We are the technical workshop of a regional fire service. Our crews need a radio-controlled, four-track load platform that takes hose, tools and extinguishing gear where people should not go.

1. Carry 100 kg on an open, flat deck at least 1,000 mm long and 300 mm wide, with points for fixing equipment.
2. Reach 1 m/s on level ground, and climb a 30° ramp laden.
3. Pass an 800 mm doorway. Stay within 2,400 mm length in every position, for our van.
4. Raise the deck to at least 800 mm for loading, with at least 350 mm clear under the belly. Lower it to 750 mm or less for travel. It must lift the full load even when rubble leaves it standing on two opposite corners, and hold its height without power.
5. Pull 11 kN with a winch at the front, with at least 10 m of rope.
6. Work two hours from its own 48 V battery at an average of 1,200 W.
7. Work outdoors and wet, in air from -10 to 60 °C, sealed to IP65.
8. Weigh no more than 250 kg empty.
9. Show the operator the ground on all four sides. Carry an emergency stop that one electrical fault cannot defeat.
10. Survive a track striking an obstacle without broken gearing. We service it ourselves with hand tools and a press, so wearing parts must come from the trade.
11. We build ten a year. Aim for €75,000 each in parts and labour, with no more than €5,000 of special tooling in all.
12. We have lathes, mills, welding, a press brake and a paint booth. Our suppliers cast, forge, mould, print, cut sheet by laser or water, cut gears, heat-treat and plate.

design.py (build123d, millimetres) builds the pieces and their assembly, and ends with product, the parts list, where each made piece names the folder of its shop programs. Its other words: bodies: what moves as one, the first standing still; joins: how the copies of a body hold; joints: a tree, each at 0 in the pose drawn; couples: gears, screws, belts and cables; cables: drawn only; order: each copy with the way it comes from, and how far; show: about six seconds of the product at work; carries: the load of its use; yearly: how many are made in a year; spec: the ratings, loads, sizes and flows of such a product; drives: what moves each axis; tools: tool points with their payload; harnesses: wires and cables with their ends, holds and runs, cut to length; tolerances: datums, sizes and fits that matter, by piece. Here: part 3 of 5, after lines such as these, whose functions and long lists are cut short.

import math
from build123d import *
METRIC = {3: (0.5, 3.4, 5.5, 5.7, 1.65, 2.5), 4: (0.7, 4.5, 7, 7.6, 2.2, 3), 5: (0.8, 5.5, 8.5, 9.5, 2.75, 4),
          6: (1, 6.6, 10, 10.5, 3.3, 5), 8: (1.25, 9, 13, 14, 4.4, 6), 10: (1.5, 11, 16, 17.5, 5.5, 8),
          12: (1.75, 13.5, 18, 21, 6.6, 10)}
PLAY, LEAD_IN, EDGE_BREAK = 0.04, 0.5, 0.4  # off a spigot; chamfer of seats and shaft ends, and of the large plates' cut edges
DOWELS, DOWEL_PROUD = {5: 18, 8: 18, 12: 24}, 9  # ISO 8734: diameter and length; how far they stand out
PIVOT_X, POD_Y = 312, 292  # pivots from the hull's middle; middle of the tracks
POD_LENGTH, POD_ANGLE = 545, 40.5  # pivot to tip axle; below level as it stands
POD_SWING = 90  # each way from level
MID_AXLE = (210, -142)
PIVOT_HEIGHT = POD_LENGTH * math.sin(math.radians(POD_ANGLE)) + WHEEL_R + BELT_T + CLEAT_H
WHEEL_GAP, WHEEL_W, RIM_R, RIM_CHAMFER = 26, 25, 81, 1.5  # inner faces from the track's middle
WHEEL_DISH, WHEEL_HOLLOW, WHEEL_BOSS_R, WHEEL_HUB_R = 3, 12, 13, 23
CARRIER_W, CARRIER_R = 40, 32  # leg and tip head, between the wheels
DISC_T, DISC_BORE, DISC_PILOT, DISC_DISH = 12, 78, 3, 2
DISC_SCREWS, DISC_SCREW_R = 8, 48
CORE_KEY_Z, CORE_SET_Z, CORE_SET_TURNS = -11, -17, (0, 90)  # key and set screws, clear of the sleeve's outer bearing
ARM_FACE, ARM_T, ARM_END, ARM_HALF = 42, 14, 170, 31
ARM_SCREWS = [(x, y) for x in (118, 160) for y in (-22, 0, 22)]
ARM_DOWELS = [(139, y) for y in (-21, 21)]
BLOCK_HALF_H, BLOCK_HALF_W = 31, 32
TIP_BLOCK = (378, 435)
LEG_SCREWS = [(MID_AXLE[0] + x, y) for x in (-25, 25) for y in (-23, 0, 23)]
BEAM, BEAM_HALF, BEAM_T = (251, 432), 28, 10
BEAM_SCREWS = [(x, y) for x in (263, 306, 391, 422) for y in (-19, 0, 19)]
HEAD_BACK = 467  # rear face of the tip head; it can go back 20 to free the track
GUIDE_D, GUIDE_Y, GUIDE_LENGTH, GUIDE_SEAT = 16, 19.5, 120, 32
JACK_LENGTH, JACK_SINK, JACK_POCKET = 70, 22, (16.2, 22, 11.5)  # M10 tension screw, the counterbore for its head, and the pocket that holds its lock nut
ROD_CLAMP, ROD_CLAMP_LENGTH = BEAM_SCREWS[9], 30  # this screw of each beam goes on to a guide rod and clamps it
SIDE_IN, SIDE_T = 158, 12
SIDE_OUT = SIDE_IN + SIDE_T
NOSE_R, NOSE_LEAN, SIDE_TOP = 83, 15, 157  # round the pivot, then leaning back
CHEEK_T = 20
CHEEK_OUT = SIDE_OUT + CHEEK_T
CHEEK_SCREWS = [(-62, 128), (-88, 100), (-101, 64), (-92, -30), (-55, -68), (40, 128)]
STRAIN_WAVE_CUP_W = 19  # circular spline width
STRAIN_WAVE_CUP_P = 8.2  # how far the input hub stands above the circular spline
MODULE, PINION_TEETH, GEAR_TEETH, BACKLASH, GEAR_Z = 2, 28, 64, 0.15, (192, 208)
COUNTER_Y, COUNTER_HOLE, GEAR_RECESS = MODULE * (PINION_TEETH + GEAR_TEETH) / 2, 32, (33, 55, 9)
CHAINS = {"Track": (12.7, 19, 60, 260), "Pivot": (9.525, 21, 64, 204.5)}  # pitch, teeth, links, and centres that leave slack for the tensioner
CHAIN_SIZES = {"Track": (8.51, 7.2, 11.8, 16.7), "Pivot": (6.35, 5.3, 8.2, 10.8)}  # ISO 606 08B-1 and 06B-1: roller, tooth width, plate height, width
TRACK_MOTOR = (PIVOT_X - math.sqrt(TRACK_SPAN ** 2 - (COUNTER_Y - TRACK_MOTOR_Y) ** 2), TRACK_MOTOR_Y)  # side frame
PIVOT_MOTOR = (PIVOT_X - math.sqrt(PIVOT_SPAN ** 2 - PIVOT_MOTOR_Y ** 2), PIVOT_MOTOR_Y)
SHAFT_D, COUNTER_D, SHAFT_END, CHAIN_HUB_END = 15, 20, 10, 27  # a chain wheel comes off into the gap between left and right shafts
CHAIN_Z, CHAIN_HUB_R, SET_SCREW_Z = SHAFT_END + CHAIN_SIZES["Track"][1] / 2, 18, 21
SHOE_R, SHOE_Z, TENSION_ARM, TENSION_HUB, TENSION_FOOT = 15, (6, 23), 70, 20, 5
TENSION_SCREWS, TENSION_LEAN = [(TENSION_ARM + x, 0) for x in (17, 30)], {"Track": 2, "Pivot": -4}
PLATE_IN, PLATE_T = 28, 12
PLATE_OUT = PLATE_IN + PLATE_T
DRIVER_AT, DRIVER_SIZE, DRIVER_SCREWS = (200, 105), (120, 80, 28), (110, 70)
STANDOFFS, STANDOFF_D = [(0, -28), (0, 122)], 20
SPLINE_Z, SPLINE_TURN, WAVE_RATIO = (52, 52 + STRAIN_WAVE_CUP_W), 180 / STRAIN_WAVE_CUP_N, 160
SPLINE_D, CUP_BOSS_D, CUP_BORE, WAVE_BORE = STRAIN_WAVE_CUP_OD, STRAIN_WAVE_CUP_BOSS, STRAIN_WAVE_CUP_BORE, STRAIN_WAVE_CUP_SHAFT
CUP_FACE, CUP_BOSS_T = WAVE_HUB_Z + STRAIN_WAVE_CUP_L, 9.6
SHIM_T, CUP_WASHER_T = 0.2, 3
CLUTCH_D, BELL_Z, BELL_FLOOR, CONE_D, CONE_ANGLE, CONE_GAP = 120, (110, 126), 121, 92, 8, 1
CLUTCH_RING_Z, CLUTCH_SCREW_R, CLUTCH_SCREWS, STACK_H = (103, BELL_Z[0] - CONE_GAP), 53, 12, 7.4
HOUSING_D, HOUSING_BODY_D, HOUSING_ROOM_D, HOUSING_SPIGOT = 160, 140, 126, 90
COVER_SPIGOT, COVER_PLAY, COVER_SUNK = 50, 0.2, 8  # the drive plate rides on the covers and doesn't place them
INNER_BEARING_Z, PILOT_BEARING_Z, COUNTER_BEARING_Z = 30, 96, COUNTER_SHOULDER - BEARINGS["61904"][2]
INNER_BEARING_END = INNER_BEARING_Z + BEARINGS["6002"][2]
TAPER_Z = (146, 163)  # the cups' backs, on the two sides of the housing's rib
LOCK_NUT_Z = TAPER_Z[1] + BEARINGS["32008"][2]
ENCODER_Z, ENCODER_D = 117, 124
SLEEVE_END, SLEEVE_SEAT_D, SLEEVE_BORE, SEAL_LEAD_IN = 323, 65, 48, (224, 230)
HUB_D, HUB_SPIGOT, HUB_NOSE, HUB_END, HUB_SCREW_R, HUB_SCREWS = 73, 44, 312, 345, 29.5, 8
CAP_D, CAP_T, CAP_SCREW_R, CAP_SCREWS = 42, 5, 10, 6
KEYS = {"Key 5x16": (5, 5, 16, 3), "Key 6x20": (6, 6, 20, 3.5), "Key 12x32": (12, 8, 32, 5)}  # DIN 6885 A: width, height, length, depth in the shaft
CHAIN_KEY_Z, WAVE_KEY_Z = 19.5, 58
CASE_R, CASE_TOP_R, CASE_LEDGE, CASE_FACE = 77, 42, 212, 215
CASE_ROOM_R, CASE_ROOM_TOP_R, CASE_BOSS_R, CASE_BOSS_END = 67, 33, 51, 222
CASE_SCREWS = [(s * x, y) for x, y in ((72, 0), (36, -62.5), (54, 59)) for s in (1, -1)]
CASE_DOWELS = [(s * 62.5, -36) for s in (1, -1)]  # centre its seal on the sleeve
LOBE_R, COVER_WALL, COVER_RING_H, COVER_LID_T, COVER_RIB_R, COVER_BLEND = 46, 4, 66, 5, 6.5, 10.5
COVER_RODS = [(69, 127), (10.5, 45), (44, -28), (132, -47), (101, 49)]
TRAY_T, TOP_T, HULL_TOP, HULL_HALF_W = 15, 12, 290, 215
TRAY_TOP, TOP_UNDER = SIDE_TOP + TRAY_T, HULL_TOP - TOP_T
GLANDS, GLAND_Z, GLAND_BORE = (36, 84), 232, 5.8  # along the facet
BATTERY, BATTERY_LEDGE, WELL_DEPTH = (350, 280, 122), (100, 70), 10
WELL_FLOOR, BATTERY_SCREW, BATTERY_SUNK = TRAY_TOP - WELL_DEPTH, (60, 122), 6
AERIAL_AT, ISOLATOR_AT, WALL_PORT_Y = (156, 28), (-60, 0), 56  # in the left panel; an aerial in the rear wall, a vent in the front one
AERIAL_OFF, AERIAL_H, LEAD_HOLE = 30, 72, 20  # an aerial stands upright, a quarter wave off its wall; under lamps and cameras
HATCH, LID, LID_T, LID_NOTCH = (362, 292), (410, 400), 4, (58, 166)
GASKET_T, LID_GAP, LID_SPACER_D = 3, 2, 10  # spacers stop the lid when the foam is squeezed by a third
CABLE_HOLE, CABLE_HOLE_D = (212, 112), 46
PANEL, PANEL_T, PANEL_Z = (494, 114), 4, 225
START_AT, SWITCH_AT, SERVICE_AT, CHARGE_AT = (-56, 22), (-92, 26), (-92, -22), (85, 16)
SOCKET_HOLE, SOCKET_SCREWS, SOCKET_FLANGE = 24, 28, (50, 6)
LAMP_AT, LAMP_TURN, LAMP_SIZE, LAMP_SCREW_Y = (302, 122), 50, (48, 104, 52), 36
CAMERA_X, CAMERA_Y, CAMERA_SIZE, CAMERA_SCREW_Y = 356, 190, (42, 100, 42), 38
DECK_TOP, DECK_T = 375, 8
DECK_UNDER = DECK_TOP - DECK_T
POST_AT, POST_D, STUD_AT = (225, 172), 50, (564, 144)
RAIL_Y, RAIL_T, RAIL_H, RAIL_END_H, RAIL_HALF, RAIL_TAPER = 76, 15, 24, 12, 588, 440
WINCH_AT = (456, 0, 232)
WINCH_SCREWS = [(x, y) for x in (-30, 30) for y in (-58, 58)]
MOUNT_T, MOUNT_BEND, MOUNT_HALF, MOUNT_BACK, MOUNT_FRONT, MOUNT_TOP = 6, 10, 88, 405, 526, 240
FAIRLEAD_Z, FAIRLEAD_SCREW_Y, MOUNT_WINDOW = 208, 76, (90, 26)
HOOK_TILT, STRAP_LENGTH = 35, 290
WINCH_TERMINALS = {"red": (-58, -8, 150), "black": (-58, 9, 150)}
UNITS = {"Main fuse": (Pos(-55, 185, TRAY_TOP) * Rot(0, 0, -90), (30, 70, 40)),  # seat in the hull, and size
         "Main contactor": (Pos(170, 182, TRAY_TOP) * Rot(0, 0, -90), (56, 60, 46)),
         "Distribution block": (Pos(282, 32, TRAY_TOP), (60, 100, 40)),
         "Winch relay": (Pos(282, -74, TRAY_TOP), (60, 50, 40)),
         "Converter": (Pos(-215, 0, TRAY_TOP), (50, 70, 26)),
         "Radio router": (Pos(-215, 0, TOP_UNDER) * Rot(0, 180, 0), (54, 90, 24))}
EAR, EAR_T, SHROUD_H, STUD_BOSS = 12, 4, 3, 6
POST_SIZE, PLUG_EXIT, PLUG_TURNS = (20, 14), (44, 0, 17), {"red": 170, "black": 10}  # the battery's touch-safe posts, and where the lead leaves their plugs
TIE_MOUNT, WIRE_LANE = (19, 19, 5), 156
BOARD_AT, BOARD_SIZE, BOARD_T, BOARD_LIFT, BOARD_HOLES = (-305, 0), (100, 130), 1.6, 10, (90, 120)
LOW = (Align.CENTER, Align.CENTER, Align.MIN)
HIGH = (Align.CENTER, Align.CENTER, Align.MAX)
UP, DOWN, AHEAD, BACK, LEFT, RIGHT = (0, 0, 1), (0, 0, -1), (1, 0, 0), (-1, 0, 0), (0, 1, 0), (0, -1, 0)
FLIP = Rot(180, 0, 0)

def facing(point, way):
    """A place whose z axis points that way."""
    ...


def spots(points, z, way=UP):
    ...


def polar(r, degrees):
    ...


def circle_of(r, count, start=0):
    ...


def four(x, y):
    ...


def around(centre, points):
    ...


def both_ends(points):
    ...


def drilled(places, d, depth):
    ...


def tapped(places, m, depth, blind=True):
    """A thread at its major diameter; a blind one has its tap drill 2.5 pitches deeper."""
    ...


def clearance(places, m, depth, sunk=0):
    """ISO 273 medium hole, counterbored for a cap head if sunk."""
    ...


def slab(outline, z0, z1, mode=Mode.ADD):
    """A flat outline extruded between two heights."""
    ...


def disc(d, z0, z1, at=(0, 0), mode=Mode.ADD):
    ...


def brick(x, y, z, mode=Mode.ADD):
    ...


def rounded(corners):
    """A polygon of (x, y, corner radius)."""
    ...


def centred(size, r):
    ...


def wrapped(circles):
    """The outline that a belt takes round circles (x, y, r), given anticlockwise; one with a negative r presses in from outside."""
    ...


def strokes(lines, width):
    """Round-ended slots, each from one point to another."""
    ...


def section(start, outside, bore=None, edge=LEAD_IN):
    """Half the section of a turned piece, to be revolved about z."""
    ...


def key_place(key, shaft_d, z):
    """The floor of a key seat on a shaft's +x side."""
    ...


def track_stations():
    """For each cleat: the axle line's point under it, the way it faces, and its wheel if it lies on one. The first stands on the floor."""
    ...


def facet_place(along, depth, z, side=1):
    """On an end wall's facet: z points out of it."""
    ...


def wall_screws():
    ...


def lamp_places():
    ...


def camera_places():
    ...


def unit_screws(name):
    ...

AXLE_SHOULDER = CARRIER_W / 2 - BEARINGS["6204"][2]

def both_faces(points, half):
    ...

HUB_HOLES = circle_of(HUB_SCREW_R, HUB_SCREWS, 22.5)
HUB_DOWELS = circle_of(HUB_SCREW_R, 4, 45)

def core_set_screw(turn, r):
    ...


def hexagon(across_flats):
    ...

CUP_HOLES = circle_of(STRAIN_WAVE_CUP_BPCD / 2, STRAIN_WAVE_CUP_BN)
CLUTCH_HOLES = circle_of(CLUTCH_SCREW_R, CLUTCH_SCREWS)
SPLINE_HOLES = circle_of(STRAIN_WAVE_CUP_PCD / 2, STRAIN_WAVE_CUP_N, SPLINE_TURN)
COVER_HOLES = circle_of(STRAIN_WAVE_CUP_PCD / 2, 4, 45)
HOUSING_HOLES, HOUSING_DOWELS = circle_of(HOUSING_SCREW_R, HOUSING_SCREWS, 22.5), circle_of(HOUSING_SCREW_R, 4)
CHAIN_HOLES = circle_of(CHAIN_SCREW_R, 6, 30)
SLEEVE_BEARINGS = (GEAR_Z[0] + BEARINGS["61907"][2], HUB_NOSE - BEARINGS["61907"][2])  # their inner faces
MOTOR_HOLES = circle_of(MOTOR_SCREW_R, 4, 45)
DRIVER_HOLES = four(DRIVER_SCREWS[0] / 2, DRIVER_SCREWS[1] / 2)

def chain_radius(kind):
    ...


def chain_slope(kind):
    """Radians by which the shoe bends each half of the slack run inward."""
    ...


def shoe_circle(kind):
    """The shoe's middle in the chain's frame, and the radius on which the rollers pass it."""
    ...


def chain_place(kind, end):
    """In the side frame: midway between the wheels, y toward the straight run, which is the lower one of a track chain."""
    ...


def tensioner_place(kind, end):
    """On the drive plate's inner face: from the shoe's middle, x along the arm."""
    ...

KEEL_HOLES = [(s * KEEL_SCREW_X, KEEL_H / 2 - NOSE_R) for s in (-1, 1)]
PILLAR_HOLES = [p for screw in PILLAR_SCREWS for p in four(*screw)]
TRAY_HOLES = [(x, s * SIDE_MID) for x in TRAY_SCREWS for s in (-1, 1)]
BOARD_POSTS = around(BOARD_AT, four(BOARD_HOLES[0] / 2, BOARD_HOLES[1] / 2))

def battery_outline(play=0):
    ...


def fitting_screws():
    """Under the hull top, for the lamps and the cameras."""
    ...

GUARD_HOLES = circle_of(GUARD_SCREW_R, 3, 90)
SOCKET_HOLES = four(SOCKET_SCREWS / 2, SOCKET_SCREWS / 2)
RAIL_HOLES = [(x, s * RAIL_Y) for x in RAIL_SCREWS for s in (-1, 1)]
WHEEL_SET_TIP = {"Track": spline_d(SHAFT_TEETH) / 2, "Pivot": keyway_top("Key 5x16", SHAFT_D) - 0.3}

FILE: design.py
def make_chain(kind):
    """Round its two wheels and over the shoe; a roller lies in the middle of each run. The plates are drawn as two bands."""
    (pitch, teeth, links, span), (roller, tooth, plate, width), r = CHAINS[kind], CHAIN_SIZES[kind], chain_radius(kind)
    (_, shoe_y, shoe_r), wrap, rollers = shoe_circle(kind), 180 + math.degrees(chain_slope(kind)), []
    for n in range(links // 2):
        run = n - span / 2 / pitch  # pitches past the top of the wheel
        turn = min(max(360 * run / teeth, 0), wrap)
        rollers += around(around((span / 2, 0), [polar(r, 90 - turn)])[0], [polar((run - turn * teeth / 360) * pitch, -turn)])
    band = lambda off: wrapped([(-span / 2, 0, r + off), (0, shoe_y, off - shoe_r), (span / 2, 0, r + off)])
    with BuildPart() as chain:
        for s in (-1, 1):
            slab(band(plate / 2), *sorted((s * (tooth / 2 + 0.25), s * width / 2)))
        slab(band(-plate / 2), -width, width, Mode.SUBTRACT)
        with Locations(rollers[0], *both_ends(rollers[1:]), (0, shoe_y + shoe_r)):
            Cylinder(roller / 2, width - 2)
    return chain.part


def make_tensioner_body():
    """Spring and ratchet in a hub, on a foot."""
    with BuildPart() as body:
        slab(strokes([((TENSION_ARM, 0), TENSION_SCREWS[1])], TENSION_HUB - 4), 0, TENSION_FOOT)
        disc(TENSION_HUB, 0, sum(SHOE_Z) / 2, (TENSION_ARM, 0))
        disc(8, 0, SHOE_Z[1], (TENSION_ARM, 0))
        clearance(spots(TENSION_SCREWS, TENSION_FOOT), 5, TENSION_FOOT)
    return body.part


def make_tensioner_arm():
    with BuildPart() as arm:
        slab(strokes([((0, 0), (TENSION_ARM, 0))], TENSION_HUB - 4), sum(SHOE_Z) / 2, SHOE_Z[1])
        disc(2 * SHOE_R, *SHOE_Z)
        disc(8, *SHOE_Z, (TENSION_ARM, 0), Mode.SUBTRACT)
    return arm.part


def make_read_head():
    with BuildPart() as head:
        revolve(section(0, [(12, 26)]), Axis.Z)
        slab(hexagon(14), 18, 23)
    return head.part


def make_eye_bolt():
    with BuildPart() as eye:
        disc(10, -17, 0)
        disc(25, 0, 3.6)
        with Locations((0, 0, 3.6)):
            Cone(12.2, 2.8, 4.4, align=LOW)
        with Locations(Location((0, 0, 22.5), (90, 0, 0))):
            Torus(17.5, 5)
    return eye.part


def make_winch_body():
    """z along the drum toward the motor, y up."""
    foot, rods = TRAY_TOP + MOUNT_T - WINCH_AT[2], [(38, 40), (-38, 40)]
    support = wrapped([(-40, foot + 2, 2), (40, foot + 2, 2), (0, 0, 48), (*rods[0], 7), (0, 0, 48), (*rods[1], 7), (0, 0, 48)])
    with BuildPart() as winch:
        slab(support, 44, 54)
        slab(support, -54, -44)
        for s in (-1, 1):
            brick((-42, 42), (foot, foot + 15), (s * 54, s * 70))
        revolve(section(54, [(88, 80), (80, 160), (84, 168), (80, 172), (84, 186), (24, 189)], edge=1.5), Axis.Z)  # motor
        revolve(section(-124, [(40, -110), (84, -54)], edge=3), Axis.Z)  # gearbox and clutch knob
        with Locations((0, 0, -84)):
            with PolarLocations(42, 18):
                Box(4, 5, 44)
        for at in rods:
            disc(9, -44, 44, at)  # tie rods
            disc(11, 54, 62, at)
        for y in (-30, 30):
            disc(11, 186, 191, (0, y))  # the motor's through bolts
        with Locations(*[facing(tip, AHEAD) for tip in WINCH_TERMINALS.values()]):
            Cylinder(4, 22, align=LOW)
        disc(30.1, -60, 60, mode=Mode.SUBTRACT)
        tapped([facing((x, foot, z), (0, -1, 0)) for x, z in WINCH_SCREWS], 8, 14, blind=False)
    return winch.part


def make_winch_drum():
    turns, rope = 15, 5
    with BuildPart() as drum:
        revolve(section(-60, [(30, -43), (92, -38), (70, 38), (92, 43), (30, 60)]), Axis.Z)
        with BuildSketch(Plane.XZ):  # the wound rope
            with Locations((37, 0)):
                Rectangle(8, turns * rope + 1)
            with Locations(*[(40.6, rope * (k - (turns - 1) / 2)) for k in range(turns)]):
                Circle(0.49 * rope)
        revolve(axis=Axis.Z)
    return drum.part


def make_fairlead_frame():
    """x = 0 lies on the mount."""
    with BuildPart() as frame:
        brick((0, 8), (-MOUNT_HALF, MOUNT_HALF), (-32, 32))
        brick((0, 8), (-45, 45), (-13, 13), Mode.SUBTRACT)
        for s in (-1, 1):
            brick((8, 32), (s * 62, s * 66), (-32, 32))
            for z in (-36, 32):
                slab(rounded([(0, s * 40, 0), (58, s * 40, 10), (58, s * 66, 10), (0, s * 66, 0)]), z, z + 4)
        clearance([facing((0, s * FAIRLEAD_SCREW_Y, 0), BACK) for s in (-1, 1)], 8, 8)
        for s in (-1, 1):
            drilled([Pos(45, s * 53, 36)], 8, 72)
            drilled([facing((20, 66, s * 17), (0, 1, 0))], 8, 132)
    return frame.part


def make_fairlead_roller(half):
    """On its pin, between walls so far from the middle."""
    with BuildPart() as roller:
        revolve(section(-half - 9, [(14, -half - 4), (8, 0.5 - half), (21, half - 0.5), (8, half + 4), (14, half + 9)], edge=1), Axis.Z)
    return roller.part


HOOK_R, HOOK_WIRE, HOOK_THROAT, HOOK_EYE_X, HOOK_EYE_R, HOOK_EYE_WIRE = 15, 4.5, 90, 46, 11, 3.5
LATCH_TANG = 20  # degrees


def make_winch_hook():
    latch = make_hook_latch()
    with BuildPart() as hook:
        with BuildSketch(Plane.XZ), Locations((HOOK_R, 0)):
            Circle(HOOK_WIRE)
        revolve(axis=-Axis.Z, revolution_arc=360 - HOOK_THROAT)
        with Locations((HOOK_EYE_X, 0)):
            Torus(HOOK_EYE_R, HOOK_EYE_WIRE)
        brick((HOOK_R - 2, HOOK_EYE_X - HOOK_EYE_R), (-6, 0), (-3, 3))
        add(latch, mode=Mode.SUBTRACT)
    return hook.part


def make_hook_latch():
    """A spring leaf across the throat, its tang staked in the hook's neck."""
    with BuildPart() as latch:
        with BuildSketch(Plane.XZ.rotated((0, 0, -LATCH_TANG))), Locations((HOOK_R, 0)):
            Rectangle(0.8, 6)
        revolve(axis=Axis.Z, revolution_arc=LATCH_TANG + HOOK_THROAT)
    return latch.part


def make_hook_strap():
    """Hitched round the hook's eye."""
    with BuildPart() as strap:
        with BuildSketch(Plane.XZ):
            Circle(HOOK_EYE_WIRE + 3)
            with BuildLine():
                FilletPolyline((2, 0), (2, 40 - STRAP_LENGTH), (-24, -STRAP_LENGTH), radius=60)
                FilletPolyline((5, 0), (5, 39 - STRAP_LENGTH), (-21.5, -STRAP_LENGTH - 1.7), radius=63)
                Line((2, 0), (5, 0))
                Line((-24, -STRAP_LENGTH), (-21.5, -STRAP_LENGTH - 1.7))
            make_face()
            Circle(HOOK_EYE_WIRE + 0.25, mode=Mode.SUBTRACT)
        extrude(amount=9, both=True)
        for s in (-1, 1):
            brick((-10, 10), (s * 2.5, s * 9), (-16, 10), Mode.SUBTRACT)  # gathered in the eye
    return strap.part


def make_lamp_body():
    """Shines along +x."""
    depth, width, height = LAMP_SIZE
    with BuildPart() as lamp:
        Box(depth, width, height, align=LOW)
        chamfer(lamp.edges().filter_by(Axis.X), 8)
        with Locations((-depth / 2, 0, height / 2)):
            with GridLocations(0, 9, 1, 9):
                Box(16, 4, height, mode=Mode.SUBTRACT)  # cooling fins
        brick((depth / 2 - 4, depth / 2), (-36, 36), (9, height - 9), Mode.SUBTRACT)
        with Locations(*[facing((depth / 2, y, height / 2 + z), (1, 0, 0)) for y, z in four(32, 21.5) + [(-45, 0), (45, 0)]]):
            Cylinder(3, 2, align=LOW)  # bezel screws
        tapped(spots([(0, -LAMP_SCREW_Y), (0, LAMP_SCREW_Y)], 0, DOWN), 5, 15, blind=False)
    return lamp.part


def make_lamp_reflector():
    depth, _, height = LAMP_SIZE
    with BuildPart() as lens:
        brick((depth / 2 - 4, depth / 2), (-36, 36), (9, height - 9))
        with Locations(*[facing((depth / 2, y, height / 2), (1, 0, 0)) for y in (-17.5, 17.5)]):
            Cone(6, 16, 3, align=HIGH, mode=Mode.SUBTRACT)
            Cylinder(4, 3, align=HIGH)
    return lens.part


def make_camera():
    depth, _, height = CAMERA_SIZE
    with BuildPart() as camera:
        Box(*CAMERA_SIZE, align=LOW)
        fillet(camera.edges().filter_by(Axis.Z), 6)
        drilled([facing((depth / 2, 0, height / 2), (1, 0, 0))], 22, 3)
        drilled([facing((depth / 2, y, height / 2), (1, 0, 0)) for y in (-28, 28)], 10, 1.5)
        tapped(spots([(0, -CAMERA_SCREW_Y), (0, CAMERA_SCREW_Y)], 0, DOWN), 5, 15, blind=False)
    return camera.part


def make_turned_fitting(start, steps, bore=0, edge=LEAD_IN):
    """Panel switches, glands and the like: z = 0 is the face they sit on."""
    with BuildPart() as fitting:
        revolve(section(start, steps, [(bore, steps[-1][1])], edge), Axis.Z)
    return fitting.part


def make_radio_aerial():
    """A half-wave dipole on a swivel; z = 0 lies on the wall, and x is up."""
    with BuildPart() as aerial:
        revolve(section(-10, [(12, 0), (20, 3), (14, AERIAL_OFF + 8)]), Axis.Z)
        slab(hexagon(17), 3, 9)
        with Locations(facing((0, 0, AERIAL_OFF), AHEAD)):
            Cone(6, 4.5, AERIAL_H, align=LOW)
        fillet(aerial.faces().sort_by(Axis.X)[-1].edges(), 3)
    return aerial.part


def make_stop_head():
    with BuildPart() as head:
        disc(30, 16, 32)
        fillet(head.edges().sort_by(Axis.Z)[-1], 7)
        disc(18, 11, 16)
    return head.part


def make_contact_block():
    with BuildPart() as block:
        brick((-15, 15), (-15, 15), (-19, -13))
        brick((-11, 11), (-19, 19), (-44, -19))
    return block.part


def make_main_switch():
    with BuildPart() as switch:
        revolve(section(-30, [(22, 0), (36, 8)]), Axis.Z)
        slab(centred((10, 34), 4), 8, 20)
    return switch.part


def make_capped_socket():
    with BuildPart() as socket:
        revolve(section(-18, [(SOCKET_HOLE - 0.4, 0), SOCKET_FLANGE, (27, 9), (31, 18)], edge=1), Axis.Z)
        clearance(spots(SOCKET_HOLES, SOCKET_FLANGE[1]), 3, SOCKET_FLANGE[1])
    return socket.part


# Plugs across, and the units' sockets and terminals: kind, place on the case, way out, and way along the pins
PLUGS = {"XT90": (21, 10), "XT60": (15.5, 8.2), "MR60": (19, 8), **{f"Micro-Fit 2x{n}": (3 * n + 0.9, 6.9) for n in (1, 2, 3, 5)}}
PORTS = {
    "Battery": {"red": ("post", (-115, 120, BATTERY_LEDGE[1]), UP, AHEAD), "black": ("post", (130, 120, BATTERY_LEDGE[1]), UP, AHEAD),
                "control": ("Micro-Fit 2x1", (-130, -BATTERY_LEDGE[0], 92), RIGHT, AHEAD), "charge": ("XT60", (85, -BATTERY_LEDGE[0], 92), RIGHT, AHEAD)},
    "Motor driver": {"encoder": ("Micro-Fit 2x3", (0, -22, DRIVER_SIZE[2]), UP, AHEAD), "power": ("XT90", (0, 8, DRIVER_SIZE[2]), UP, AHEAD),
                     **{(name, s): (plug, (s * x, y, DRIVER_SIZE[2]), UP, row) for s in (-1, 1) for name, plug, x, y, row in (
                         ("phases", "MR60", 41, -23, LEFT), ("feedback", "Micro-Fit 2x5", 22, -23, LEFT), ("bus", "Micro-Fit 2x2", 38, 22, AHEAD))}},
    "Isolator": {"in": ("ring M8", (16, 0, 30), AHEAD, UP), "out": ("ring M8", (-16, 0, 30), BACK, UP)},
    "Main fuse": {"in": ("ring M8", (0, -24, 40), RIGHT, UP), "out": ("ring M8", (0, 24, 40), LEFT, UP)},
    "Main contactor": {"in": ("ring M8", (0, -18, 46), RIGHT, UP), "out": ("ring M8", (0, 18, 46), LEFT, UP),
                       "coil": ("Micro-Fit 2x2", (20, -30, 18), RIGHT, AHEAD)},
    "Distribution block": {"plus": ("ring M8", (16, 36, 40), LEFT, UP), "minus": ("ring M8", (-16, 36, 40), LEFT, UP),
                           "winch plus": ("ring M6", (18, -30, 40), RIGHT, UP), "winch minus": ("ring M6", (-18, -30, 40), RIGHT, UP),
                           **{corner: ("ferrule", (-30, 16 - 18 * k, 22), BACK, UP) for k, corner in enumerate(("front left", "rear left", "rear right", "front right"))}},
    "Winch relay": {"plus": ("ring M6", (18, 13, 40), LEFT, UP), "minus": ("ring M6", (-18, 13, 40), LEFT, UP),
                    "red": ("ring M6", (18, -13, 40), (0.6, -0.8, 0), UP), "black": ("ring M6", (-18, -13, 40), RIGHT, UP),
                    "coils": ("Micro-Fit 2x2", (0, 0, 40), UP, AHEAD)},
    "Converter": {"in": ("Micro-Fit 2x1", (0, -22, 26), UP, AHEAD), "out": ("ferrule", (0, 22, 26), UP, LEFT)},
    "Radio router": {"left aerial": ("SMA", (20, 45, 14), LEFT, AHEAD), "rear aerial": ("SMA", (20, -45, 14), RIGHT, AHEAD),
                     "front": ("SMA", (-9, 45, 14), LEFT, AHEAD), "left": ("SMA", (-20, 45, 14), LEFT, AHEAD),
                     "right": ("SMA", (-20, -45, 14), RIGHT, AHEAD), "rear": ("SMA", (27, 0, 14), AHEAD, LEFT),
                     "link": ("Micro-Fit 2x2", (27, -28, 14), AHEAD, LEFT)}}
TERMINAL_PITCH = 8


def draw_ports(unit):
    for kind, at, out, row in PORTS[unit].values():
        with Locations(Pos(*at) if "ring" in kind else Plane(at, x_dir=row, z_dir=out).location):
            if "ring" in kind:  # a stud on its insulator, and the nut over the lug
                m = int(kind[-1])
                Cylinder(m, STUD_BOSS, align=LOW)
                Cylinder(m / 2, STUD_BOSS + m + 3, align=LOW)
                add(extrude(Pos(0, 0, STUD_BOSS + 2) * hexagon(METRIC[m][2]), amount=0.8 * m, mode=Mode.PRIVATE))
            elif kind == "post":
                Cylinder(POST_SIZE[0] / 2, POST_SIZE[1], align=LOW)
            elif kind == "SMA":
                Cylinder(3.2, SHROUD_H, align=LOW)
            elif kind == "ferrule":
                Box(2 * TERMINAL_PITCH + 2, TERMINAL_PITCH + 2, SHROUD_H, align=LOW)
                with GridLocations(TERMINAL_PITCH, 0, 2, 1):
                    Cylinder(2.5, 2 * SHROUD_H, mode=Mode.SUBTRACT)
            else:
                Box(PLUGS[kind][0] + 3, PLUGS[kind][1] + 3, SHROUD_H, align=LOW)
                Box(PLUGS[kind][0] + 0.3, PLUGS[kind][1] + 0.3, 15, mode=Mode.SUBTRACT)
                if kind.startswith(("XT", "MR")):
                    poles = 2 if kind.startswith("XT") else 3
                    with Locations((0, 0, SHROUD_H - 0.5)), GridLocations(PLUGS[kind][0] / poles, 0, poles, 1):
                        Cylinder(0.23 * PLUGS[kind][1], 11, align=HIGH)


def make_battery():
    with BuildPart() as pack:
        slab(battery_outline(), 0, BATTERY_LEDGE[1])
        chamfer(pack.edges().group_by(Axis.Z)[0], 2)
        clearance(spots(four(*BATTERY_SCREW), BATTERY_LEDGE[1]), 6, BATTERY_LEDGE[1], BATTERY_SUNK)
        slab(centred((BATTERY[0], 2 * BATTERY_LEDGE[0]), 12), BATTERY_LEDGE[1], BATTERY[2])
        for s in (-1, 1):
            brick((s * 154, s * 168), (-50, 50), (BATTERY[2] - 20, BATTERY[2]), Mode.SUBTRACT)  # hand grips
        draw_ports("Battery")
    return pack.part


def make_battery_plug():
    """Angled, single-pole; it latches on its post."""
    with BuildPart() as plug:
        revolve(section(0, [(28, 28)], edge=1), Axis.Z)
        with Locations(facing(PLUG_EXIT, AHEAD)):
            Cylinder(9, PLUG_EXIT[0], align=HIGH)
        disc(POST_SIZE[0], 0, POST_SIZE[1], mode=Mode.SUBTRACT)
    return plug.part


def make_isolator():
    """z = 0 lies on the panel's inner face."""
    with BuildPart() as switch:
        slab(centred((60, 50), 10), 0, 30)
        revolve(section(-16, [(22, 0)], [(12, 0)]), Axis.Z)
        draw_ports("Isolator")
    return switch.part


def make_isolator_key():
    with BuildPart() as handle:
        disc(12, -20, 0)
        slab(centred((12, 46), 5), -34, -18)
    return handle.part


def make_motor_driver():
    length, width, height = DRIVER_SIZE
    with BuildPart() as driver:
        slab(centred(DRIVER_SIZE, 3), 0, EAR_T)
        slab(centred((length - 20, width), 3), EAR_T, height)
        clearance(spots(DRIVER_HOLES, EAR_T), 4, EAR_T)
        draw_ports("Motor driver")
    return driver.part


def make_unit(name):
    length, width, height = UNITS[name][1]
    with BuildPart() as unit:
        slab(centred((length, width), 3), 0, height)
        slab(centred((20, width + 2 * EAR), 3), 0, EAR_T)
        clearance(spots(unit_screws(name), EAR_T), 5, EAR_T)
        draw_ports(name)
    return unit.part


def make_tie_mount():
    with BuildPart() as mount:
        slab(centred(TIE_MOUNT, 2), 0, 1.5)
        Box(8, 8, TIE_MOUNT[2], align=LOW)
        brick((-2.2, 2.2), (-4, 4), (1.5, 3.5), Mode.SUBTRACT)
    return mount.part


def make_board_standoff():
    with BuildPart() as standoff:
        slab(hexagon(5.5), 0, BOARD_LIFT)
        disc(3, -6, 0)
        disc(3, 2, BOARD_LIFT, mode=Mode.SUBTRACT)
    return standoff.part


# ======================================================================== assembly
HULL = Pos(0, 0, PIVOT_HEIGHT)
SIDES = {"right": HULL * Plane.XZ.location, "left": HULL * Rot(0, 0, 180) * Plane.XZ.location}
CORNERS = {"front right": ("right", 1), "rear right": ("right", -1), "front left": ("left", -1), "rear left": ("left", 1)}
STANDARDS = {"Cap": "ISO4762", "Button": "ISO7380", "Countersunk": "ISO10642", "Set": "ISO4026"}
places, bodies, screw_sizes = {}, {"hull": []}, {}
order, joins, joints, couples, drives = [], [], [], [], []
wired = {}  # copies that later steps and the cables refer to
HANDS = {"right": -1, "left": 1}
SIDE_TIES = {k: (120 * k, 143, 0) for k in (-1, 0, 1)}
TIES = {TRAY_TOP: {"supply": (-190, -66, 90), "right 5": (168, -WIRE_LANE, 0),  # x, y and the way the bundle runs
                   **{f"{side} {k}": (x, s * y, s * turn) for side, s in HANDS.items()
                      for k, (x, y, turn) in enumerate([(-275, 122, 50), (-168, WIRE_LANE, 0), *[(x, WIRE_LANE, 0) for x in (-88, 0, 88)]])}},
        TOP_UNDER: {"front": (292, 82, -45),
                    **{f"{side} {k}": (x, s * y, s * turn) for side, s in HANDS.items()
                       for k, (x, y, turn) in enumerate([(-300, 62, 90), (-240, 138, 25), *[(x, WIRE_LANE, 0) for x in (-120, 0, 120)], (225, 135, -25)])}}}


def way_of(frame, local=UP):
    return [round(v, 6) for v in (frame * Pos(*local)).position - frame.position]


def place(piece, where, body="hull"):
    """Sets one copy, and gives its name."""
    places.setdefault(piece, []).append(where)
    name = f"{piece}-{len(places[piece])}"
    bodies.setdefault(body, []).append(name)
    return name


def frame_of(copy):
    piece, number = copy.rsplit("-", 1)
    return places[piece][int(number) - 1]


def put(steps, names, way, travel=60):
    steps.append({"put": names, "from": way, "travel": travel} if steps else {"put": names})


def sideways(steps, frame, local):
    """The last step comes in round a corner."""
    step = steps[-1]
    step["path"] = [list(Vector(*step.pop("from")) * step.pop("travel")), way_of(frame, local)]


def fit(steps, piece, where, local=UP, travel=60, body="hull"):
    """Places a copy, which comes from the way 'local' of its own frame."""
    name = place(piece, where, body)
    put(steps, [name], way_of(where, local), travel)
    return name


def fit_group(steps, name, inner, way, travel):
    steps.append({"group": name, "steps": inner})
    steps.append({"put": ["@" + name], "from": way, "travel": travel} if any("put" in s for s in steps) else {"put": ["@" + name]})


def high_tensile(kind, m):
    """Cap screws M6 and M8 are zinc-flaked, of class 12.9; all others are stainless A2-70."""
    return kind == "Cap" and m in (6, 8)

def screw(steps, kind, m, length, frame, heads, body="hull"):
    piece, by_way = f"{kind} screw M{m}x{length}{' class 12.9' * high_tensile(kind, m)}, thread lock", {}
    screw_sizes[piece] = (kind, m, length)
    for head in heads:
        by_way.setdefault(tuple(way_of(frame * head)), []).append(place(piece, frame * head, body))
    for way, names in by_way.items():
        put(steps, names, list(way), length + 2)
    return [name for names in by_way.values() for name in names]


def bearing(steps, code, where, local, outer_body, inner_body, travel=60):
    rings = [place(f"Bearing {code} outer ring", where, outer_body), place(f"Bearing {code} inner ring", where, inner_body)]
    put(steps, rings, way_of(where, local), travel)
    return rings


def pressed(*pairs):
    joins.extend([a, b, "press"] for a, b in pairs)


def bonded(*pairs):
    joins.extend([a, b, "glue"] for a, b in pairs)


def sealed(on, *others):
    bonded(*[(other, on) for other in others])  # a sealant that parts for service, while screws hold the joint


def fit_dowels(steps, d, into, frame, dowels, body="hull", proud=DOWEL_PROUD):
    pins = [place(f"Dowel pin {d}", frame * at, body) for at in spots(dowels, proud)]
    put(steps, pins, way_of(frame), DOWELS[d])
    pressed(*[(pin, piece) for pin in pins for piece in into])


def key(steps, name, shaft, frame, shaft_d, z, body):
    pressed((fit(steps, name, frame * key_place(name, shaft_d, z), UP, KEYS[name][3] + 1, body), shaft))  # tight in a P9 seat, drawn at one size


def hinge(name, on, frame, axis, **more):
    joints.append({"name": name, "type": "hinge", "on": on, "moves": name, "at": list(frame.position), "axis": axis, **more})


def fit_tie_mounts(steps, plate, frame, group, ties, z, way):
    for name, (x, y, turn) in ties.items():
        wired[group, name] = place("Tie mount", frame * Plane((x, y, z), x_dir=(*polar(1, turn), 0), z_dir=way).location)
        bonded((wired[group, name], plate))
    put(steps, [wired[group, name] for name in ties], way_of(frame, way), 20)


def corner_frame(corner):
    side, end = CORNERS[corner]
    return SIDES[side] * Pos(end * PIVOT_X, 0, 0)


def wheel_angle(corner, kind, driven):
    """In the side frame, the turn of a chain's driven or driving wheel that puts a gap under each roller."""
    (pitch, teeth, _, span), end = CHAINS[kind], CORNERS[corner][1]
    along = way_of(chain_place(kind, end), AHEAD)
    hand = math.copysign(1, end * along[0] * (1 if driven else -1))
    return math.degrees(math.atan2(along[1], along[0])) + 90 + hand * (span / 2 / pitch % 1) * 360 / teeth


def arm_angle(corner, in_pod=0):
    """A direction in the pod, as an angle in the corner frame."""
    return in_pod - POD_ANGLE if CORNERS[corner][1] > 0 else 180 + POD_ANGLE - in_pod


def gear_angles(corner):
    """Countershaft and sleeve, turned so that chain, gears and track are all in mesh."""
    hole = arm_angle(corner, next(normal for _, normal, wheel in track_stations()[1::2] if wheel == 1))
    teeth = CHAINS["Track"][1]
    pinions = [wheel_angle(corner, "Track", True) + 360 * k / teeth for k in range(teeth)]
    pairs = [(p, 90 - ((p - 270) * PINION_TEETH - 180 + 360 * k) / GEAR_TEETH) for p in pinions for k in range(GEAR_TEETH)]
    return min(pairs, key=lambda pair: abs((pair[1] - hole + 180) % 360 - 180))


WAVE_SET_HOLES = [facing(Vector(way) * WAVE_BORE / 2 + (0, 0, STRAIN_WAVE_CUP_W + STRAIN_WAVE_CUP_P / 2), way) for way in (RIGHT, AHEAD)]


def build_pivot_unit(corner):
    """Housing, pivot shaft on its taper bearings, slip clutch, strain wave set and input shaft; packed with grease and closed."""
    steps, pod, wave = [], f"{corner} pod", f"{corner} wave generator"
    fixed = corner_frame(corner) * Rot(0, 0, 0 if CORNERS[corner][1] > 0 else 180)
    turned = corner_frame(corner) * Rot(0, 0, arm_angle(corner))
    spun = corner_frame(corner) * Rot(0, 0, wheel_angle(corner, "Pivot", True))
    inward = way_of(fixed, DOWN)
    housing = fit(steps, "Pivot housing", fixed)
    tapers = fixed * Pos(0, 0, TAPER_Z[0]) * FLIP, fixed * Pos(0, 0, TAPER_Z[1])
    races = [fit(steps, "Bearing 32008 outer ring", at, UP, 100) for at in tapers]  # the bearings part: their cups go into the bare housing
    aside = []
    shaft = fit(aside, "Pivot shaft", turned, body=pod)
    cone = fit(aside, "Bearing 32008 inner ring", tapers[0], DOWN, 220, pod)  # the bare shaft stands on its bell under the press
    ring = fit(aside, "Pivot encoder ring", turned * Pos(0, 0, ENCODER_Z - 5), DOWN, 30, pod)
    fit(aside, "Clutch cone", turned, DOWN, 30, pod)
    fit(aside, "Clutch ring", turned, DOWN, 30, pod)
    put(aside, [place("Clutch springs", turned * at, pod) for at in spots(CLUTCH_HOLES, BELL_Z[1])], way_of(fixed), 20)
    screw(aside, "Cap", 6, 30, turned, spots(CLUTCH_HOLES, BELL_Z[1] + STACK_H), pod)
    fit_group(steps, f"{corner} pivot shaft", aside, inward, 300)
    seat = Pos(0, 0, SPLINE_Z[1]) * FLIP
    fit(steps, "Bearing 32008 inner ring", tapers[1], UP, 190, pod)  # slid on by hand; the nut sets the preload
    fit(steps, "Lock nut", turned * Pos(0, 0, LOCK_NUT_Z), UP, 180, pod)
    fit(steps, "Friction shim", turned * Pos(0, 0, CUP_FACE), DOWN, 60, pod)
    cup = fit(steps, "Flexspline", turned * seat, UP, 60, pod)
    washer = turned * Pos(0, 0, CUP_FACE - CUP_BOSS_T - CUP_WASHER_T)
    fit(steps, "Flexspline washer", washer, DOWN, 60, pod)
    screw(steps, "Cap", 8, 30, washer, spots(CUP_HOLES, 0, DOWN), pod)
    fit(steps, "Circular spline", fixed * Rot(0, 0, SPLINE_TURN) * seat)
    aside = []
    input_shaft = fit(aside, "Input shaft", spun, body=wave)
    key(aside, "Key 6x20", input_shaft, spun, WAVE_BORE, WAVE_KEY_Z, wave)
    plug = fit(aside, "Wave generator", spun * Rot(0, 0, 90) * seat, DOWN, 70, wave)
    screw(aside, "Set", 5, 10, frame_of(plug), [hole * Pos(0, 0, 10) for hole in WAVE_SET_HOLES], wave)
    fit(aside, "Circlip 19", spun * Pos(0, 0, SPLINE_Z[1]), UP, 40, wave)
    pilot = bearing(aside, "6000", spun * Pos(0, 0, PILOT_BEARING_Z), UP, pod, wave)  # floats in the clutch cone
    fit_group(steps, f"{corner} input shaft", aside, inward, 70)
    aside = []
    cover = fit(aside, "Reducer cover", fixed)
    support = bearing(aside, "6002", fixed * Pos(0, 0, INNER_BEARING_Z), UP, "hull", wave)  # locates the shaft both ways
    fit(aside, "Circlip 32", fixed * Pos(0, 0, INNER_BEARING_END), UP, 30)
    fit_group(steps, f"{corner} reducer cover", aside, inward, 60)
    screw(steps, "Cap", 8, 40, fixed, spots(SPLINE_HOLES, PLATE_OUT + COVER_SUNK, DOWN))
    fit(steps, "Circlip 15", spun * Pos(0, 0, INNER_BEARING_Z) * FLIP, UP, 30, wave)
    aside = []
    wired[corner, "encoder"] = fit(aside, "Pivot encoder head", fixed * facing((-ENCODER_D / 2 - 0.5, 0, ENCODER_Z), BACK))
    fit(aside, "Encoder nut", fixed * facing((-HOUSING_BODY_D / 2, 0, ENCODER_Z), BACK), DOWN, 20)
    fit_group(steps, f"{corner} read head", aside, way_of(fixed, BACK), 30)
    pressed(*[(race, housing) for race in races], (cone, shaft), (pilot[1], input_shaft), (support[0], cover), (support[1], input_shaft))
    bonded((ring, shaft))
    wired[corner, "housing"], wired[corner, "input shaft"] = housing, input_shaft
    axis = way_of(fixed, (0, 0, CORNERS[corner][1]))  # the tip rises
    hinge(pod, "hull", fixed * Pos(0, 0, SIDE_IN), axis, range=[POD_ANGLE - POD_SWING, POD_ANGLE + POD_SWING])  # the controller's limits; no stops
    hinge(wave, "hull", fixed * Pos(0, 0, PLATE_OUT), axis)
    couples.append({"follows": wave, "drive": pod, "ratio": -WAVE_RATIO, "between": [plug, cup], "unit": True})
    return steps


def fit_chain_drive(steps, corner, kind):
    """A gearmotor on the drive plate, and its chain to the countershaft or to the input shaft."""
    side, end = CORNERS[corner]
    # Track: 39 N m x 64 / 28 x 0.95. Its speed is the motor's top speed; at the rated torque it is 460.
    # Pod: 11 N m x 160 x 0.65 at the peak. The strain wave set runs at 333 rpm; it bears 819 N m on average, 1147 at starts and 2480 in a knock.
    at, shaft, driven, joint, rating = {
        "Track": (TRACK_MOTOR, "countershaft", "countershaft", "track", {"rated": 84, "peak": 168, "speed": 590}),
        "Pivot": (PIVOT_MOTOR, "input shaft", "wave generator", "pod", {"rated": 800, "peak": 1140, "speed": 12.5})}[kind]
    body, driven, seat = f"{corner} {kind.lower()} motor", f"{corner} {driven}", SIDES[side] * Pos(end * at[0], at[1], 0)
    fixed, frames = seat * Rot(0, 0, 0 if end > 0 else 180), [seat * Rot(0, 0, wheel_angle(corner, kind, False)), frame_of(wired[corner, shaft])]
    motor = [place(f"{kind} gearmotor", fixed), place(f"{kind} gearmotor shaft", frames[0], body)]
    put(steps, motor, way_of(fixed), 200)
    screw(steps, "Cap", 6, 20, fixed, spots(MOTOR_HOLES, PLATE_IN + 6, DOWN))
    wheels = []
    for frame, on, turning in zip(frames, (motor[1], wired[corner, shaft]), (body, driven)):
        if kind == "Pivot":
            key(steps, "Key 5x16", on, frame, SHAFT_D, CHAIN_KEY_Z, turning)
            wheels.append(fit(steps, "Pivot chain wheel", frame, DOWN, 19, turning))
        else:
            aside = []
            fit(aside, "Chain wheel hub", frame, body=turning)
            wheels.append(fit(aside, "Track chain wheel", frame, DOWN, 20, turning))
            screw(aside, "Countersunk", 5, 16, frame, spots(CHAIN_HOLES, SHAFT_END, DOWN), turning)
            fit_group(steps, f"{turning} chain wheel", aside, way_of(frame, DOWN), 19)
        screw(steps, "Set", 5, 8, frame, [facing((WHEEL_SET_TIP[kind] + 8, 0, SET_SCREW_Z), AHEAD)], turning)
        steps[-1]["travel"] = chain_radius(kind) - 6  # past the teeth
        sideways(steps, frame, (0, 0, -40))
    links = place(f"{kind} chain", SIDES[side] * chain_place(kind, end) * Pos(0, 0, CHAIN_Z))
    steps.append({"put": [links], "in_place": "opened"})  # closed with its connecting link
    tensioner = SIDES[side] * tensioner_place(kind, end)  # its arm follows the chain through 3% of wear, and is drawn on a new one
    put(steps, [place("Tensioner body", tensioner), place("Tensioner arm", tensioner)], way_of(tensioner), 30)
    screw(steps, "Cap", 5, 16, tensioner, spots(TENSION_SCREWS, TENSION_FOOT))
    hinge(body, "hull", fixed * Pos(0, 0, PLATE_OUT), next(j["axis"] for j in joints if j["name"] == driven))
    couples.append({"follows": body, "drive": driven, "between": wheels, "belt": links})
    drives.append({"joint": f"{corner} {joint}", "by": motor, **rating, "brake": True})
    wired[corner, kind] = motor[0]


def fit_gear_case(steps, corner, wall):
    """Cheek, pinion, sleeve on the pivot shaft, and the case over the greased gears."""
    frame, pod, track, counter = corner_frame(corner), f"{corner} pod", f"{corner} track", f"{corner} countershaft"
    pinion_angle, sleeve_angle = gear_angles(corner)
    outward, top = way_of(frame), frame * Pos(0, COUNTER_Y, 0) * Rot(0, 0, pinion_angle)
    support = bearing(steps, "61904", top * Pos(0, 0, SIDE_OUT), UP, "hull", counter)
    aside = []
    cheek = fit(aside, "Cheek", cheek_frame(corner))
    fit_dowels(aside, 5, [cheek], frame * Pos(0, 0, CHEEK_OUT), CASE_DOWELS)
    fit_group(steps, f"{corner} cheek", aside, outward, 190)
    screw(steps, "Button", 6, 30, frame, spots([(CORNERS[corner][1] * x, y) for x, y in CHEEK_SCREWS], CHEEK_OUT))
    pinion = fit(steps, "Pinion", top, UP, 40, counter)
    fit(steps, "Pinion washer", top * Pos(0, 0, GEAR_Z[1]), UP, 10, counter)
    screw(steps, "Button", 5, 12, top, [Pos(0, 0, GEAR_Z[1] + 1.5)], counter)
    aside = []
    sleeve = fit(aside, "Gear sleeve", frame * Rot(0, 0, sleeve_angle), body=track)
    inner = bearing(aside, "61907", frame * Pos(0, 0, GEAR_Z[0]), DOWN, track, pod)
    fit(aside, "Bearing spacer", frame, UP, 130, pod)
    outer = bearing(aside, "61907", frame * Pos(0, 0, SLEEVE_BEARINGS[1]), UP, track, pod)
    pressed((fit(aside, "Hub seal", frame * Pos(0, 0, SLEEVE_END) * FLIP, DOWN, 20, track), sleeve))
    fit_group(steps, f"{corner} sleeve", aside, outward, 170)
    case = fit(steps, "Gear case", frame, UP, 170)
    sealed(case, *screw(steps, "Button", 5, 35, frame, spots(CASE_SCREWS, CASE_LEDGE)))
    seal = fit(steps, "Shaft seal", frame * Pos(0, 0, CASE_BOSS_END) * FLIP, DOWN, 150)
    pressed((support[1], wired[corner, "countershaft"]), (inner[0], sleeve), (outer[0], sleeve), (seal, case))
    sealed(cheek, wall, case)
    wired[corner, "sleeve"] = sleeve
    couples.insert(0, {"follows": counter, "drive": track, "ratio": -GEAR_TEETH / PINION_TEETH, "between": [pinion, sleeve]})


def cheek_frame(corner):
    return corner_frame(corner) * Pos(0, 0, SIDE_OUT + CHEEK_T / 2) * Rot(0, 0 if CORNERS[corner][1] > 0 else 180, 0)


def build_side(side):
    """A hull side with the drives of its two corners."""
    steps, frame = [], SIDES[side]
    corners, inward = [c for c in CORNERS if CORNERS[c][0] == side], way_of(frame, DOWN)
    wall = fit(steps, "Hull side", frame)
    for corner in corners:
        fit_group(steps, f"{corner} pivot unit", build_pivot_unit(corner), inward, 200)
        screw(steps, "Countersunk", 8, 25, corner_frame(corner), spots(HOUSING_HOLES, SIDE_OUT))
        fit_dowels(steps, 12, [wall, wired[corner, "housing"]], corner_frame(corner) * Pos(0, 0, SIDE_OUT), HOUSING_DOWELS, proud=0)  # they carry the pod's torque
    put(steps, [place("Plate spacer", frame * Pos(*at)) for at in STANDOFFS], inward, 20)
    sealed(wall, *screw(steps, "Countersunk", 8, 25, frame, spots(STANDOFFS, SIDE_OUT)))
    fit_tie_mounts(steps, wall, frame, side, SIDE_TIES, SIDE_IN, DOWN)
    aside = []
    fit(aside, "Drive plate", frame)
    for corner in corners:
        counter, top = f"{corner} countershaft", corner_frame(corner) * Pos(0, COUNTER_Y, 0) * Rot(0, 0, gear_angles(corner)[0])
        support = bearing(aside, "61904", top * Pos(0, 0, COUNTER_BEARING_Z), UP, "hull", counter)  # floats in the plate
        wired[corner, "countershaft"] = fit(aside, "Countershaft", top, UP, 50, counter)
        pressed((support[1], wired[corner, "countershaft"]))
        seat = frame * Pos(CORNERS[corner][1] * DRIVER_AT[0], DRIVER_AT[1], PLATE_OUT)
        wired[corner, "driver"] = fit(aside, "Motor driver", seat)
        screw(aside, "Cap", 4, 16, seat, spots(DRIVER_HOLES, EAR_T))
        hinge(f"{corner} track", "hull", corner_frame(corner) * Pos(0, 0, CASE_BOSS_END), [0, 1, 0])
        hinge(counter, "hull", top * Pos(0, 0, SIDE_IN), [0, 1, 0])
    fit_group(steps, f"{side} drive plate", aside, inward, 220)
    screw(steps, "Cap", 6, 16, frame, spots(both_ends(around((PIVOT_X, 0), COVER_HOLES)), PLATE_IN + 6, DOWN))
    screw(steps, "Cap", 8, 25, frame, spots(STANDOFFS, PLATE_IN, DOWN))
    for corner in corners:
        end = CORNERS[corner][1]
        fit_chain_drive(steps, corner, "Track")
        fit_chain_drive(steps, corner, "Pivot")
        fit_gear_case(steps, corner, wall)
        rods, lid_z = [(end * x, y) for x, y in COVER_RODS], SIDE_OUT + 2 * COVER_RING_H
        put(steps, [place("Tie rod", frame * at) for at in spots(rods, lid_z + COVER_LID_T + 5)], way_of(frame), 20)  # with thread lock, as are the nuts
        rings = [place("Motor cover", frame * Pos(0, 0, SIDE_OUT + k * COVER_RING_H) * Rot(0, 90 - 90 * end, 0)) for k in (0.5, 1.5)]
        for ring in rings:
            put(steps, [ring], way_of(frame), 150)
        lid = fit(steps, "Motor lid right" if end > 0 else "Motor lid left", frame * Pos(0, 0, lid_z))
        for under, over in zip([wall, *rings], [*rings, lid]):
            sealed(under, over)
        put(steps, [place("Dome nut", frame * at) for at in spots(rods, lid_z + COVER_LID_T)], way_of(frame), 15)
        sealed(lid, *steps[-1]["put"])
    return steps


def fit_idler(steps, corner, station, carrier, frame):
    """A live axle in two bearings that stand clear of the carrier's rib, with a wheel and its V-ring on each end."""
    pod, body = f"{corner} pod", f"{corner} {station} wheels"
    axle, wheels = fit(steps, "Idler axle", frame, UP, 70, body), []
    for half in (frame, frame * FLIP):
        rings = bearing(steps, "6204", half * Pos(0, 0, AXLE_SHOULDER), UP, pod, body)
        bonded((rings[0], carrier))  # a slip fit with retaining compound, which sets after the wheels are screwed tight
        aside = []
        wheels.append(fit(aside, "Idler wheel", half * Pos(0, 0, WHEEL_GAP), body=body))
        pressed((rings[1], axle), (fit(aside, "V-ring", half * Pos(0, 0, CARRIER_W / 2), DOWN, 20, body), wheels[-1]))
        fit_group(steps, f"{body} {len(wheels)}", aside, way_of(half), 40)
        screw(steps, "Cap", 6, 20, half, [Pos(0, 0, WHEEL_GAP + WHEEL_W - WHEEL_DISH)], body)
    hinge(body, pod, frame, [0, 1, 0])
    return body, wheels[0]


def fit_pod(steps, corner):
    pod, track, end = f"{corner} pod", f"{corner} track", CORNERS[corner][1]
    middle = corner_frame(corner) * Pos(0, 0, POD_Y)
    frame = middle * Rot(0, 90 - 90 * end, 0) * Rot(0, 0, -POD_ANGLE)
    arms, outward = middle * Rot(0, 0, arm_angle(corner)), way_of(middle)
    back = lambda x, y=0: frame * facing((x, y, 0), (-1, 0, 0))
    # tip head with its guide rods
    head_steps = []
    head = fit(head_steps, "Tip head", frame, body=pod)
    for s in (-1, 1):
        bonded((fit(head_steps, "Guide rod", back(HEAD_BACK + GUIDE_SEAT - 2 - GUIDE_LENGTH, s * GUIDE_Y), UP, 40, pod), head))
    fit_dowels(head_steps, 12, [head], back(HEAD_BACK), [(0, 0)], pod)
    # frame
    aside = []
    root = fit(aside, "Root block", frame, body=pod)
    leg = fit(aside, "Wheel leg", frame, (0, -1, 0), 70, pod)
    screw(aside, "Cap", 6, 20, frame, both_faces(LEG_SCREWS, BLOCK_HALF_W - 6), pod)
    for half in (frame, frame * FLIP):
        fit(aside, "Pod beam", half * Pos(0, 0, BLOCK_HALF_W), UP, 30, pod)
    screw(aside, "Cap", 6, 16, frame, both_faces(BEAM_SCREWS[:6], BLOCK_HALF_W + BEAM_T - 6), pod)
    block_steps = []
    fit(block_steps, "Tip block", frame, body=pod)
    fit(block_steps, "Tension nut", frame * Plane((TIP_BLOCK[1] - JACK_POCKET[2], 0, 0), x_dir=UP, z_dir=AHEAD).location, UP, 20, pod)
    fit(block_steps, "Tension screw", back(HEAD_BACK - DOWEL_PROUD - JACK_LENGTH), UP, JACK_LENGTH + 20, pod)  # its key swings between the beams, inside the track
    fit_group(aside, f"{corner} tip block", block_steps, way_of(frame, (0, 1, 0)), 70)
    for half in (frame, frame * FLIP):
        screw(aside, "Cap", 6, 16, half, spots([at for at in BEAM_SCREWS[6:] if at != ROD_CLAMP], BLOCK_HALF_W + BEAM_T - 6), pod)
    fit_group(aside, f"{corner} tip head", head_steps, way_of(frame, (1, 0, 0)), 190)
    for half in (frame, frame * FLIP):
        screw(aside, "Cap", 6, ROD_CLAMP_LENGTH, half, spots([ROD_CLAMP], GUIDE_D / 2 + ROD_CLAMP_LENGTH), pod)
    idlers = [fit_idler(aside, corner, "middle", leg, frame * Pos(*MID_AXLE)), fit_idler(aside, corner, "tip", head, frame * Pos(POD_LENGTH, 0))]
    inner = arms * FLIP * Pos(0, 0, ARM_FACE)
    arm_steps = []
    arm = fit(arm_steps, "Inner arm", inner, body=pod)
    rings = bearing(arm_steps, "61814", inner, DOWN, pod, track)
    fit_group(steps, f"{corner} inner arm", arm_steps, outward, 120)
    # sprocket
    turned, sprocket_steps, discs = middle * Rot(0, 0, gear_angles(corner)[1]), [], []
    key(steps, "Key 12x32", wired[corner, "sleeve"], turned, SLEEVE_SEAT_D, CORE_KEY_Z, track)
    fit(sprocket_steps, "Sprocket core", turned, body=track)
    for half in (turned, turned * FLIP):
        discs.append(fit(sprocket_steps, "Sprocket disc", half * Pos(0, 0, WHEEL_GAP), UP, 20, track))
    screw(sprocket_steps, "Cap", 6, 20, turned, both_faces(circle_of(DISC_SCREW_R, DISC_SCREWS, 22.5), WHEEL_GAP + DISC_T - 4), track)
    fit_group(steps, f"{corner} sprocket", sprocket_steps, outward, 110)
    _, key_height, _, key_depth = KEYS["Key 12x32"]
    tips = (SLEEVE_SEAT_D / 2 + key_height - key_depth, (SLEEVE_SEAT_D - PLAY) / 2)  # one bears on the key, one on the sleeve
    screw(steps, "Set", 8, 20, turned, [core_set_screw(turn, r + 20) for turn, r in zip(CORE_SET_TURNS, tips)], track)
    for step in steps[-2:]:
        step["travel"] = 80  # past the teeth
    pressed((rings[0], arm), (rings[1], wired[corner, "sleeve"]))
    # the hub slides onto its spline in anti-fretting paste, and takes the frame by its outer arm; the cap clamps it against the sleeve's bearings
    outer, shaft_end = arms * Pos(0, 0, ARM_FACE + SHIM_T), arms * Pos(0, 0, -POD_Y)
    hub_steps = []
    hub = fit(hub_steps, "Arm hub", shaft_end, body=pod)
    fit_dowels(hub_steps, 8, [hub], outer, HUB_DOWELS, pod)
    fit_group(steps, f"{corner} hub", hub_steps, outward, 40)
    fit(steps, "Hub shim", arms * Pos(0, 0, ARM_FACE), UP, 20, pod)
    fit_dowels(aside, 12, [root], outer, ARM_DOWELS, pod)
    fit(aside, "Arm shim", arms * Pos(0, 0, ARM_FACE), UP, 20, pod)
    fit(aside, "Outer arm", outer, UP, 30, pod)
    screw(aside, "Cap", 6, 20, outer, spots(ARM_SCREWS, ARM_T - 6), pod)
    fit_group(steps, f"{corner} pod frame", aside, outward, 120)
    screw(steps, "Cap", 6, 16, outer, spots(HUB_HOLES, ARM_T - 6), pod)
    screw(steps, "Cap", 6, 20, inner, spots(ARM_SCREWS, ARM_T - 6), pod)
    steps[-1]["travel"] = 28  # out of their counterbores
    sideways(steps, inner, (120, 0, 0))
    cap = fit(steps, "Shaft cap", shaft_end * Pos(0, 0, HUB_END), UP, 20, pod)
    sealed(cap, hub, *screw(steps, "Button", 4, 16, shaft_end, spots(circle_of(CAP_SCREW_R, CAP_SCREWS), HUB_END + CAP_T), pod))
    band = place("Rubber track", frame, pod)
    steps.append({"put": [band], "in_place": "threaded"})  # laid on with the tip head drawn back and the idler wheels off
    couples.extend({"follows": body, "drive": track, "between": [wheel, discs[0]], "belt": band} for body, wheel in idlers)


def build_control_panel():
    steps, frame = [], SIDES["right"] * Pos(0, PANEL_Z, HULL_HALF_W)
    face = frame * Pos(0, 0, PANEL_T)
    sealed(fit(steps, "Control panel", frame), fit(steps, "Stop guard", face))
    sealed("Control panel-1", *screw(steps, "Button", 4, 12, frame, spots(GUARD_HOLES, 0, DOWN)))
    put(steps, [place("Emergency stop body", face), place("Emergency stop head", face)], way_of(face))
    fit(steps, "Emergency stop nut", frame * FLIP)
    fit(steps, "Emergency stop contacts", face, DOWN)
    fit(steps, "Main switch", face * Pos(*SWITCH_AT))
    fit(steps, "Main switch nut", frame * Pos(*SWITCH_AT) * FLIP)
    fit(steps, "Start button", face * Pos(*START_AT))
    fit(steps, "Start button nut", frame * Pos(*START_AT) * FLIP)
    for name, at in (("Service socket", SERVICE_AT), ("Charging socket", CHARGE_AT)):
        socket = fit(steps, name, face * Pos(*at))
        sealed(socket, "Control panel-1", *screw(steps, "Button", 3, 10, face, spots(around(at, SOCKET_HOLES), SOCKET_FLANGE[1])))
    return steps


def build_side_panel():
    steps, frame = [], SIDES["left"] * Pos(0, PANEL_Z, HULL_HALF_W)
    seat = frame * Pos(*ISOLATOR_AT)
    fit(steps, "Side panel", frame)
    put(steps, [place("Isolator", seat * FLIP)], way_of(seat, DOWN))
    fit(steps, "Isolator nut", seat * Pos(0, 0, PANEL_T))
    fit(steps, "Isolator key", seat * FLIP, DOWN)
    fit(steps, "Radio aerial", frame * Pos(*AERIAL_AT, PANEL_T) * Rot(0, 0, 90), UP, 20)
    fit(steps, "Aerial nut", frame * Pos(*AERIAL_AT) * FLIP, UP, 20)
    return steps


def fit_lid(lid, gasket, frame, holes):
    """Gasket and spacers are bonded to their lid, and come off with it."""
    steps = []
    plate = fit(steps, lid, frame * Pos(0, 0, LID_GAP))
    bonded((fit(steps, gasket, frame * Pos(0, 0, LID_GAP - GASKET_T), DOWN), plate))
    put(steps, [place("Lid spacer", frame * Pos(*at)) for at in holes], DOWN)
    bonded(*[(spacer, plate) for spacer in steps[-1]["put"]])
    fit_group(order, lid.lower(), steps, UP, 100)
    screw(order, "Button", 5, 12, frame, spots(holes, LID_GAP + LID_T))


def fit_electrics(steps, plate, z, way):
    """The units and the tie mounts on the tray, or under the hull top."""
    for name, (seat, _) in UNITS.items():
        if math.isclose(seat.position.Z, z):
            fit(steps, name, HULL * seat, UP, 120)
            screw(steps, "Button", 5, 10, HULL * seat, spots(unit_screws(name), EAR_T))
    fit_tie_mounts(steps, plate, HULL, z, TIES[z], z, way)


def build_hull_top():
    steps = []
    fit(steps, "Hull top", HULL)
    for at in lamp_places():
        put(steps, [place("Lamp", HULL * at), place("Lamp reflector", HULL * at)], UP)
    put(steps, [place("Camera", HULL * at) for at in camera_places()], UP)
    screw(steps, "Cap", 5, 25, HULL, fitting_screws())
    put(steps, [place("Deck post", HULL * Pos(*at)) for at in four(*POST_AT)], UP)
    screw(steps, "Cap", 12, 30, HULL, spots(four(*POST_AT), TOP_UNDER, DOWN))
    sealed("Hull top-1", *[f"{piece}-{n + 1}" for piece in ("Lamp", "Camera", "Deck post") for n in range(len(places[piece]))])
    fit_electrics(steps, "Hull top-1", TOP_UNDER, DOWN)
    return steps


def build_deck():
    steps = []
    fit(steps, "Deck", HULL)
    put(steps, [place("Deck rail", HULL * Pos(0, s * RAIL_Y, DECK_UNDER) * Plane.XZ.location) for s in (-1, 1)], DOWN)
    screw(steps, "Countersunk", 5, 20, HULL, spots(RAIL_HOLES, DECK_TOP))
    put(steps, [place("Deck washer", HULL * at) for at in spots(four(*STUD_AT), DECK_TOP)], UP)
    screw(steps, "Button", 10, 12, HULL, spots(four(*STUD_AT), DECK_TOP + 4))
    return steps


# lower hull
fit_group(order, "right side", build_side("right"), None, 0)
fit(order, "Cross member", SIDES["right"], (0, -1, 0))
sealed("Hull side-1", *screw(order, "Cap", 5, 25, SIDES["right"], spots(KEEL_HOLES, SIDE_OUT)))
fit_group(order, "left side", build_side("left"), [0, 1, 0], 200)
sealed("Hull side-2", *screw(order, "Cap", 5, 25, SIDES["left"], spots(KEEL_HOLES, SIDE_OUT)))

# upper hull
tray_steps = []
fit(tray_steps, "Hull tray", HULL)
pressed(*[(fit(tray_steps, "Clinch nut", HULL * at, UP, 10), "Hull tray-1") for at in spots(four(*BATTERY_SCREW), SIDE_TOP, DOWN)])
put(tray_steps, [place("Corner pillar", HULL * Pos(0, 0, PANEL_Z) * Rot(*turn)) for turn in ((0, 0, 0), (0, 180, 0), (0, 0, 180), (180, 0, 0))], UP)
put(tray_steps, [place("End wall", HULL * Rot(0, 0, turn)) for turn in (0, 180)], UP, 120)
sealed("Hull tray-1", *screw(tray_steps, "Countersunk", 5, 25, HULL, spots(PILLAR_HOLES + both_ends(wall_screws()), SIDE_TOP, DOWN)))
bonded(*[(fit(tray_steps, "Cable bush", HULL * at, UP, 20), "Hull tray-1") for at in spots(four(*CABLE_HOLE), TRAY_TOP)])
fit_group(order, "tray", tray_steps, UP, 60)
screw(order, "Cap", 6, 20, HULL, spots(TRAY_HOLES, TRAY_TOP - 7))
fit_electrics(order, "Hull tray-1", TRAY_TOP, UP)
put(order, [place("Board standoff", HULL * at) for at in spots(BOARD_POSTS, TRAY_TOP)], UP, 120)
fit(order, "Controller board", HULL * Pos(*BOARD_AT, TRAY_TOP + BOARD_LIFT), UP, 120)
screw(order, "Button", 3, 6, HULL, spots(BOARD_POSTS, TRAY_TOP + BOARD_LIFT + BOARD_T))
for turn, fitting in ((0, "Cable gland"), (180, "Breather vent")):  # the rear ones
    for along in GLANDS:
        fit(order, fitting, HULL * Rot(0, 0, turn) * facet_place(along, 0, GLAND_Z, -1), UP, 20)
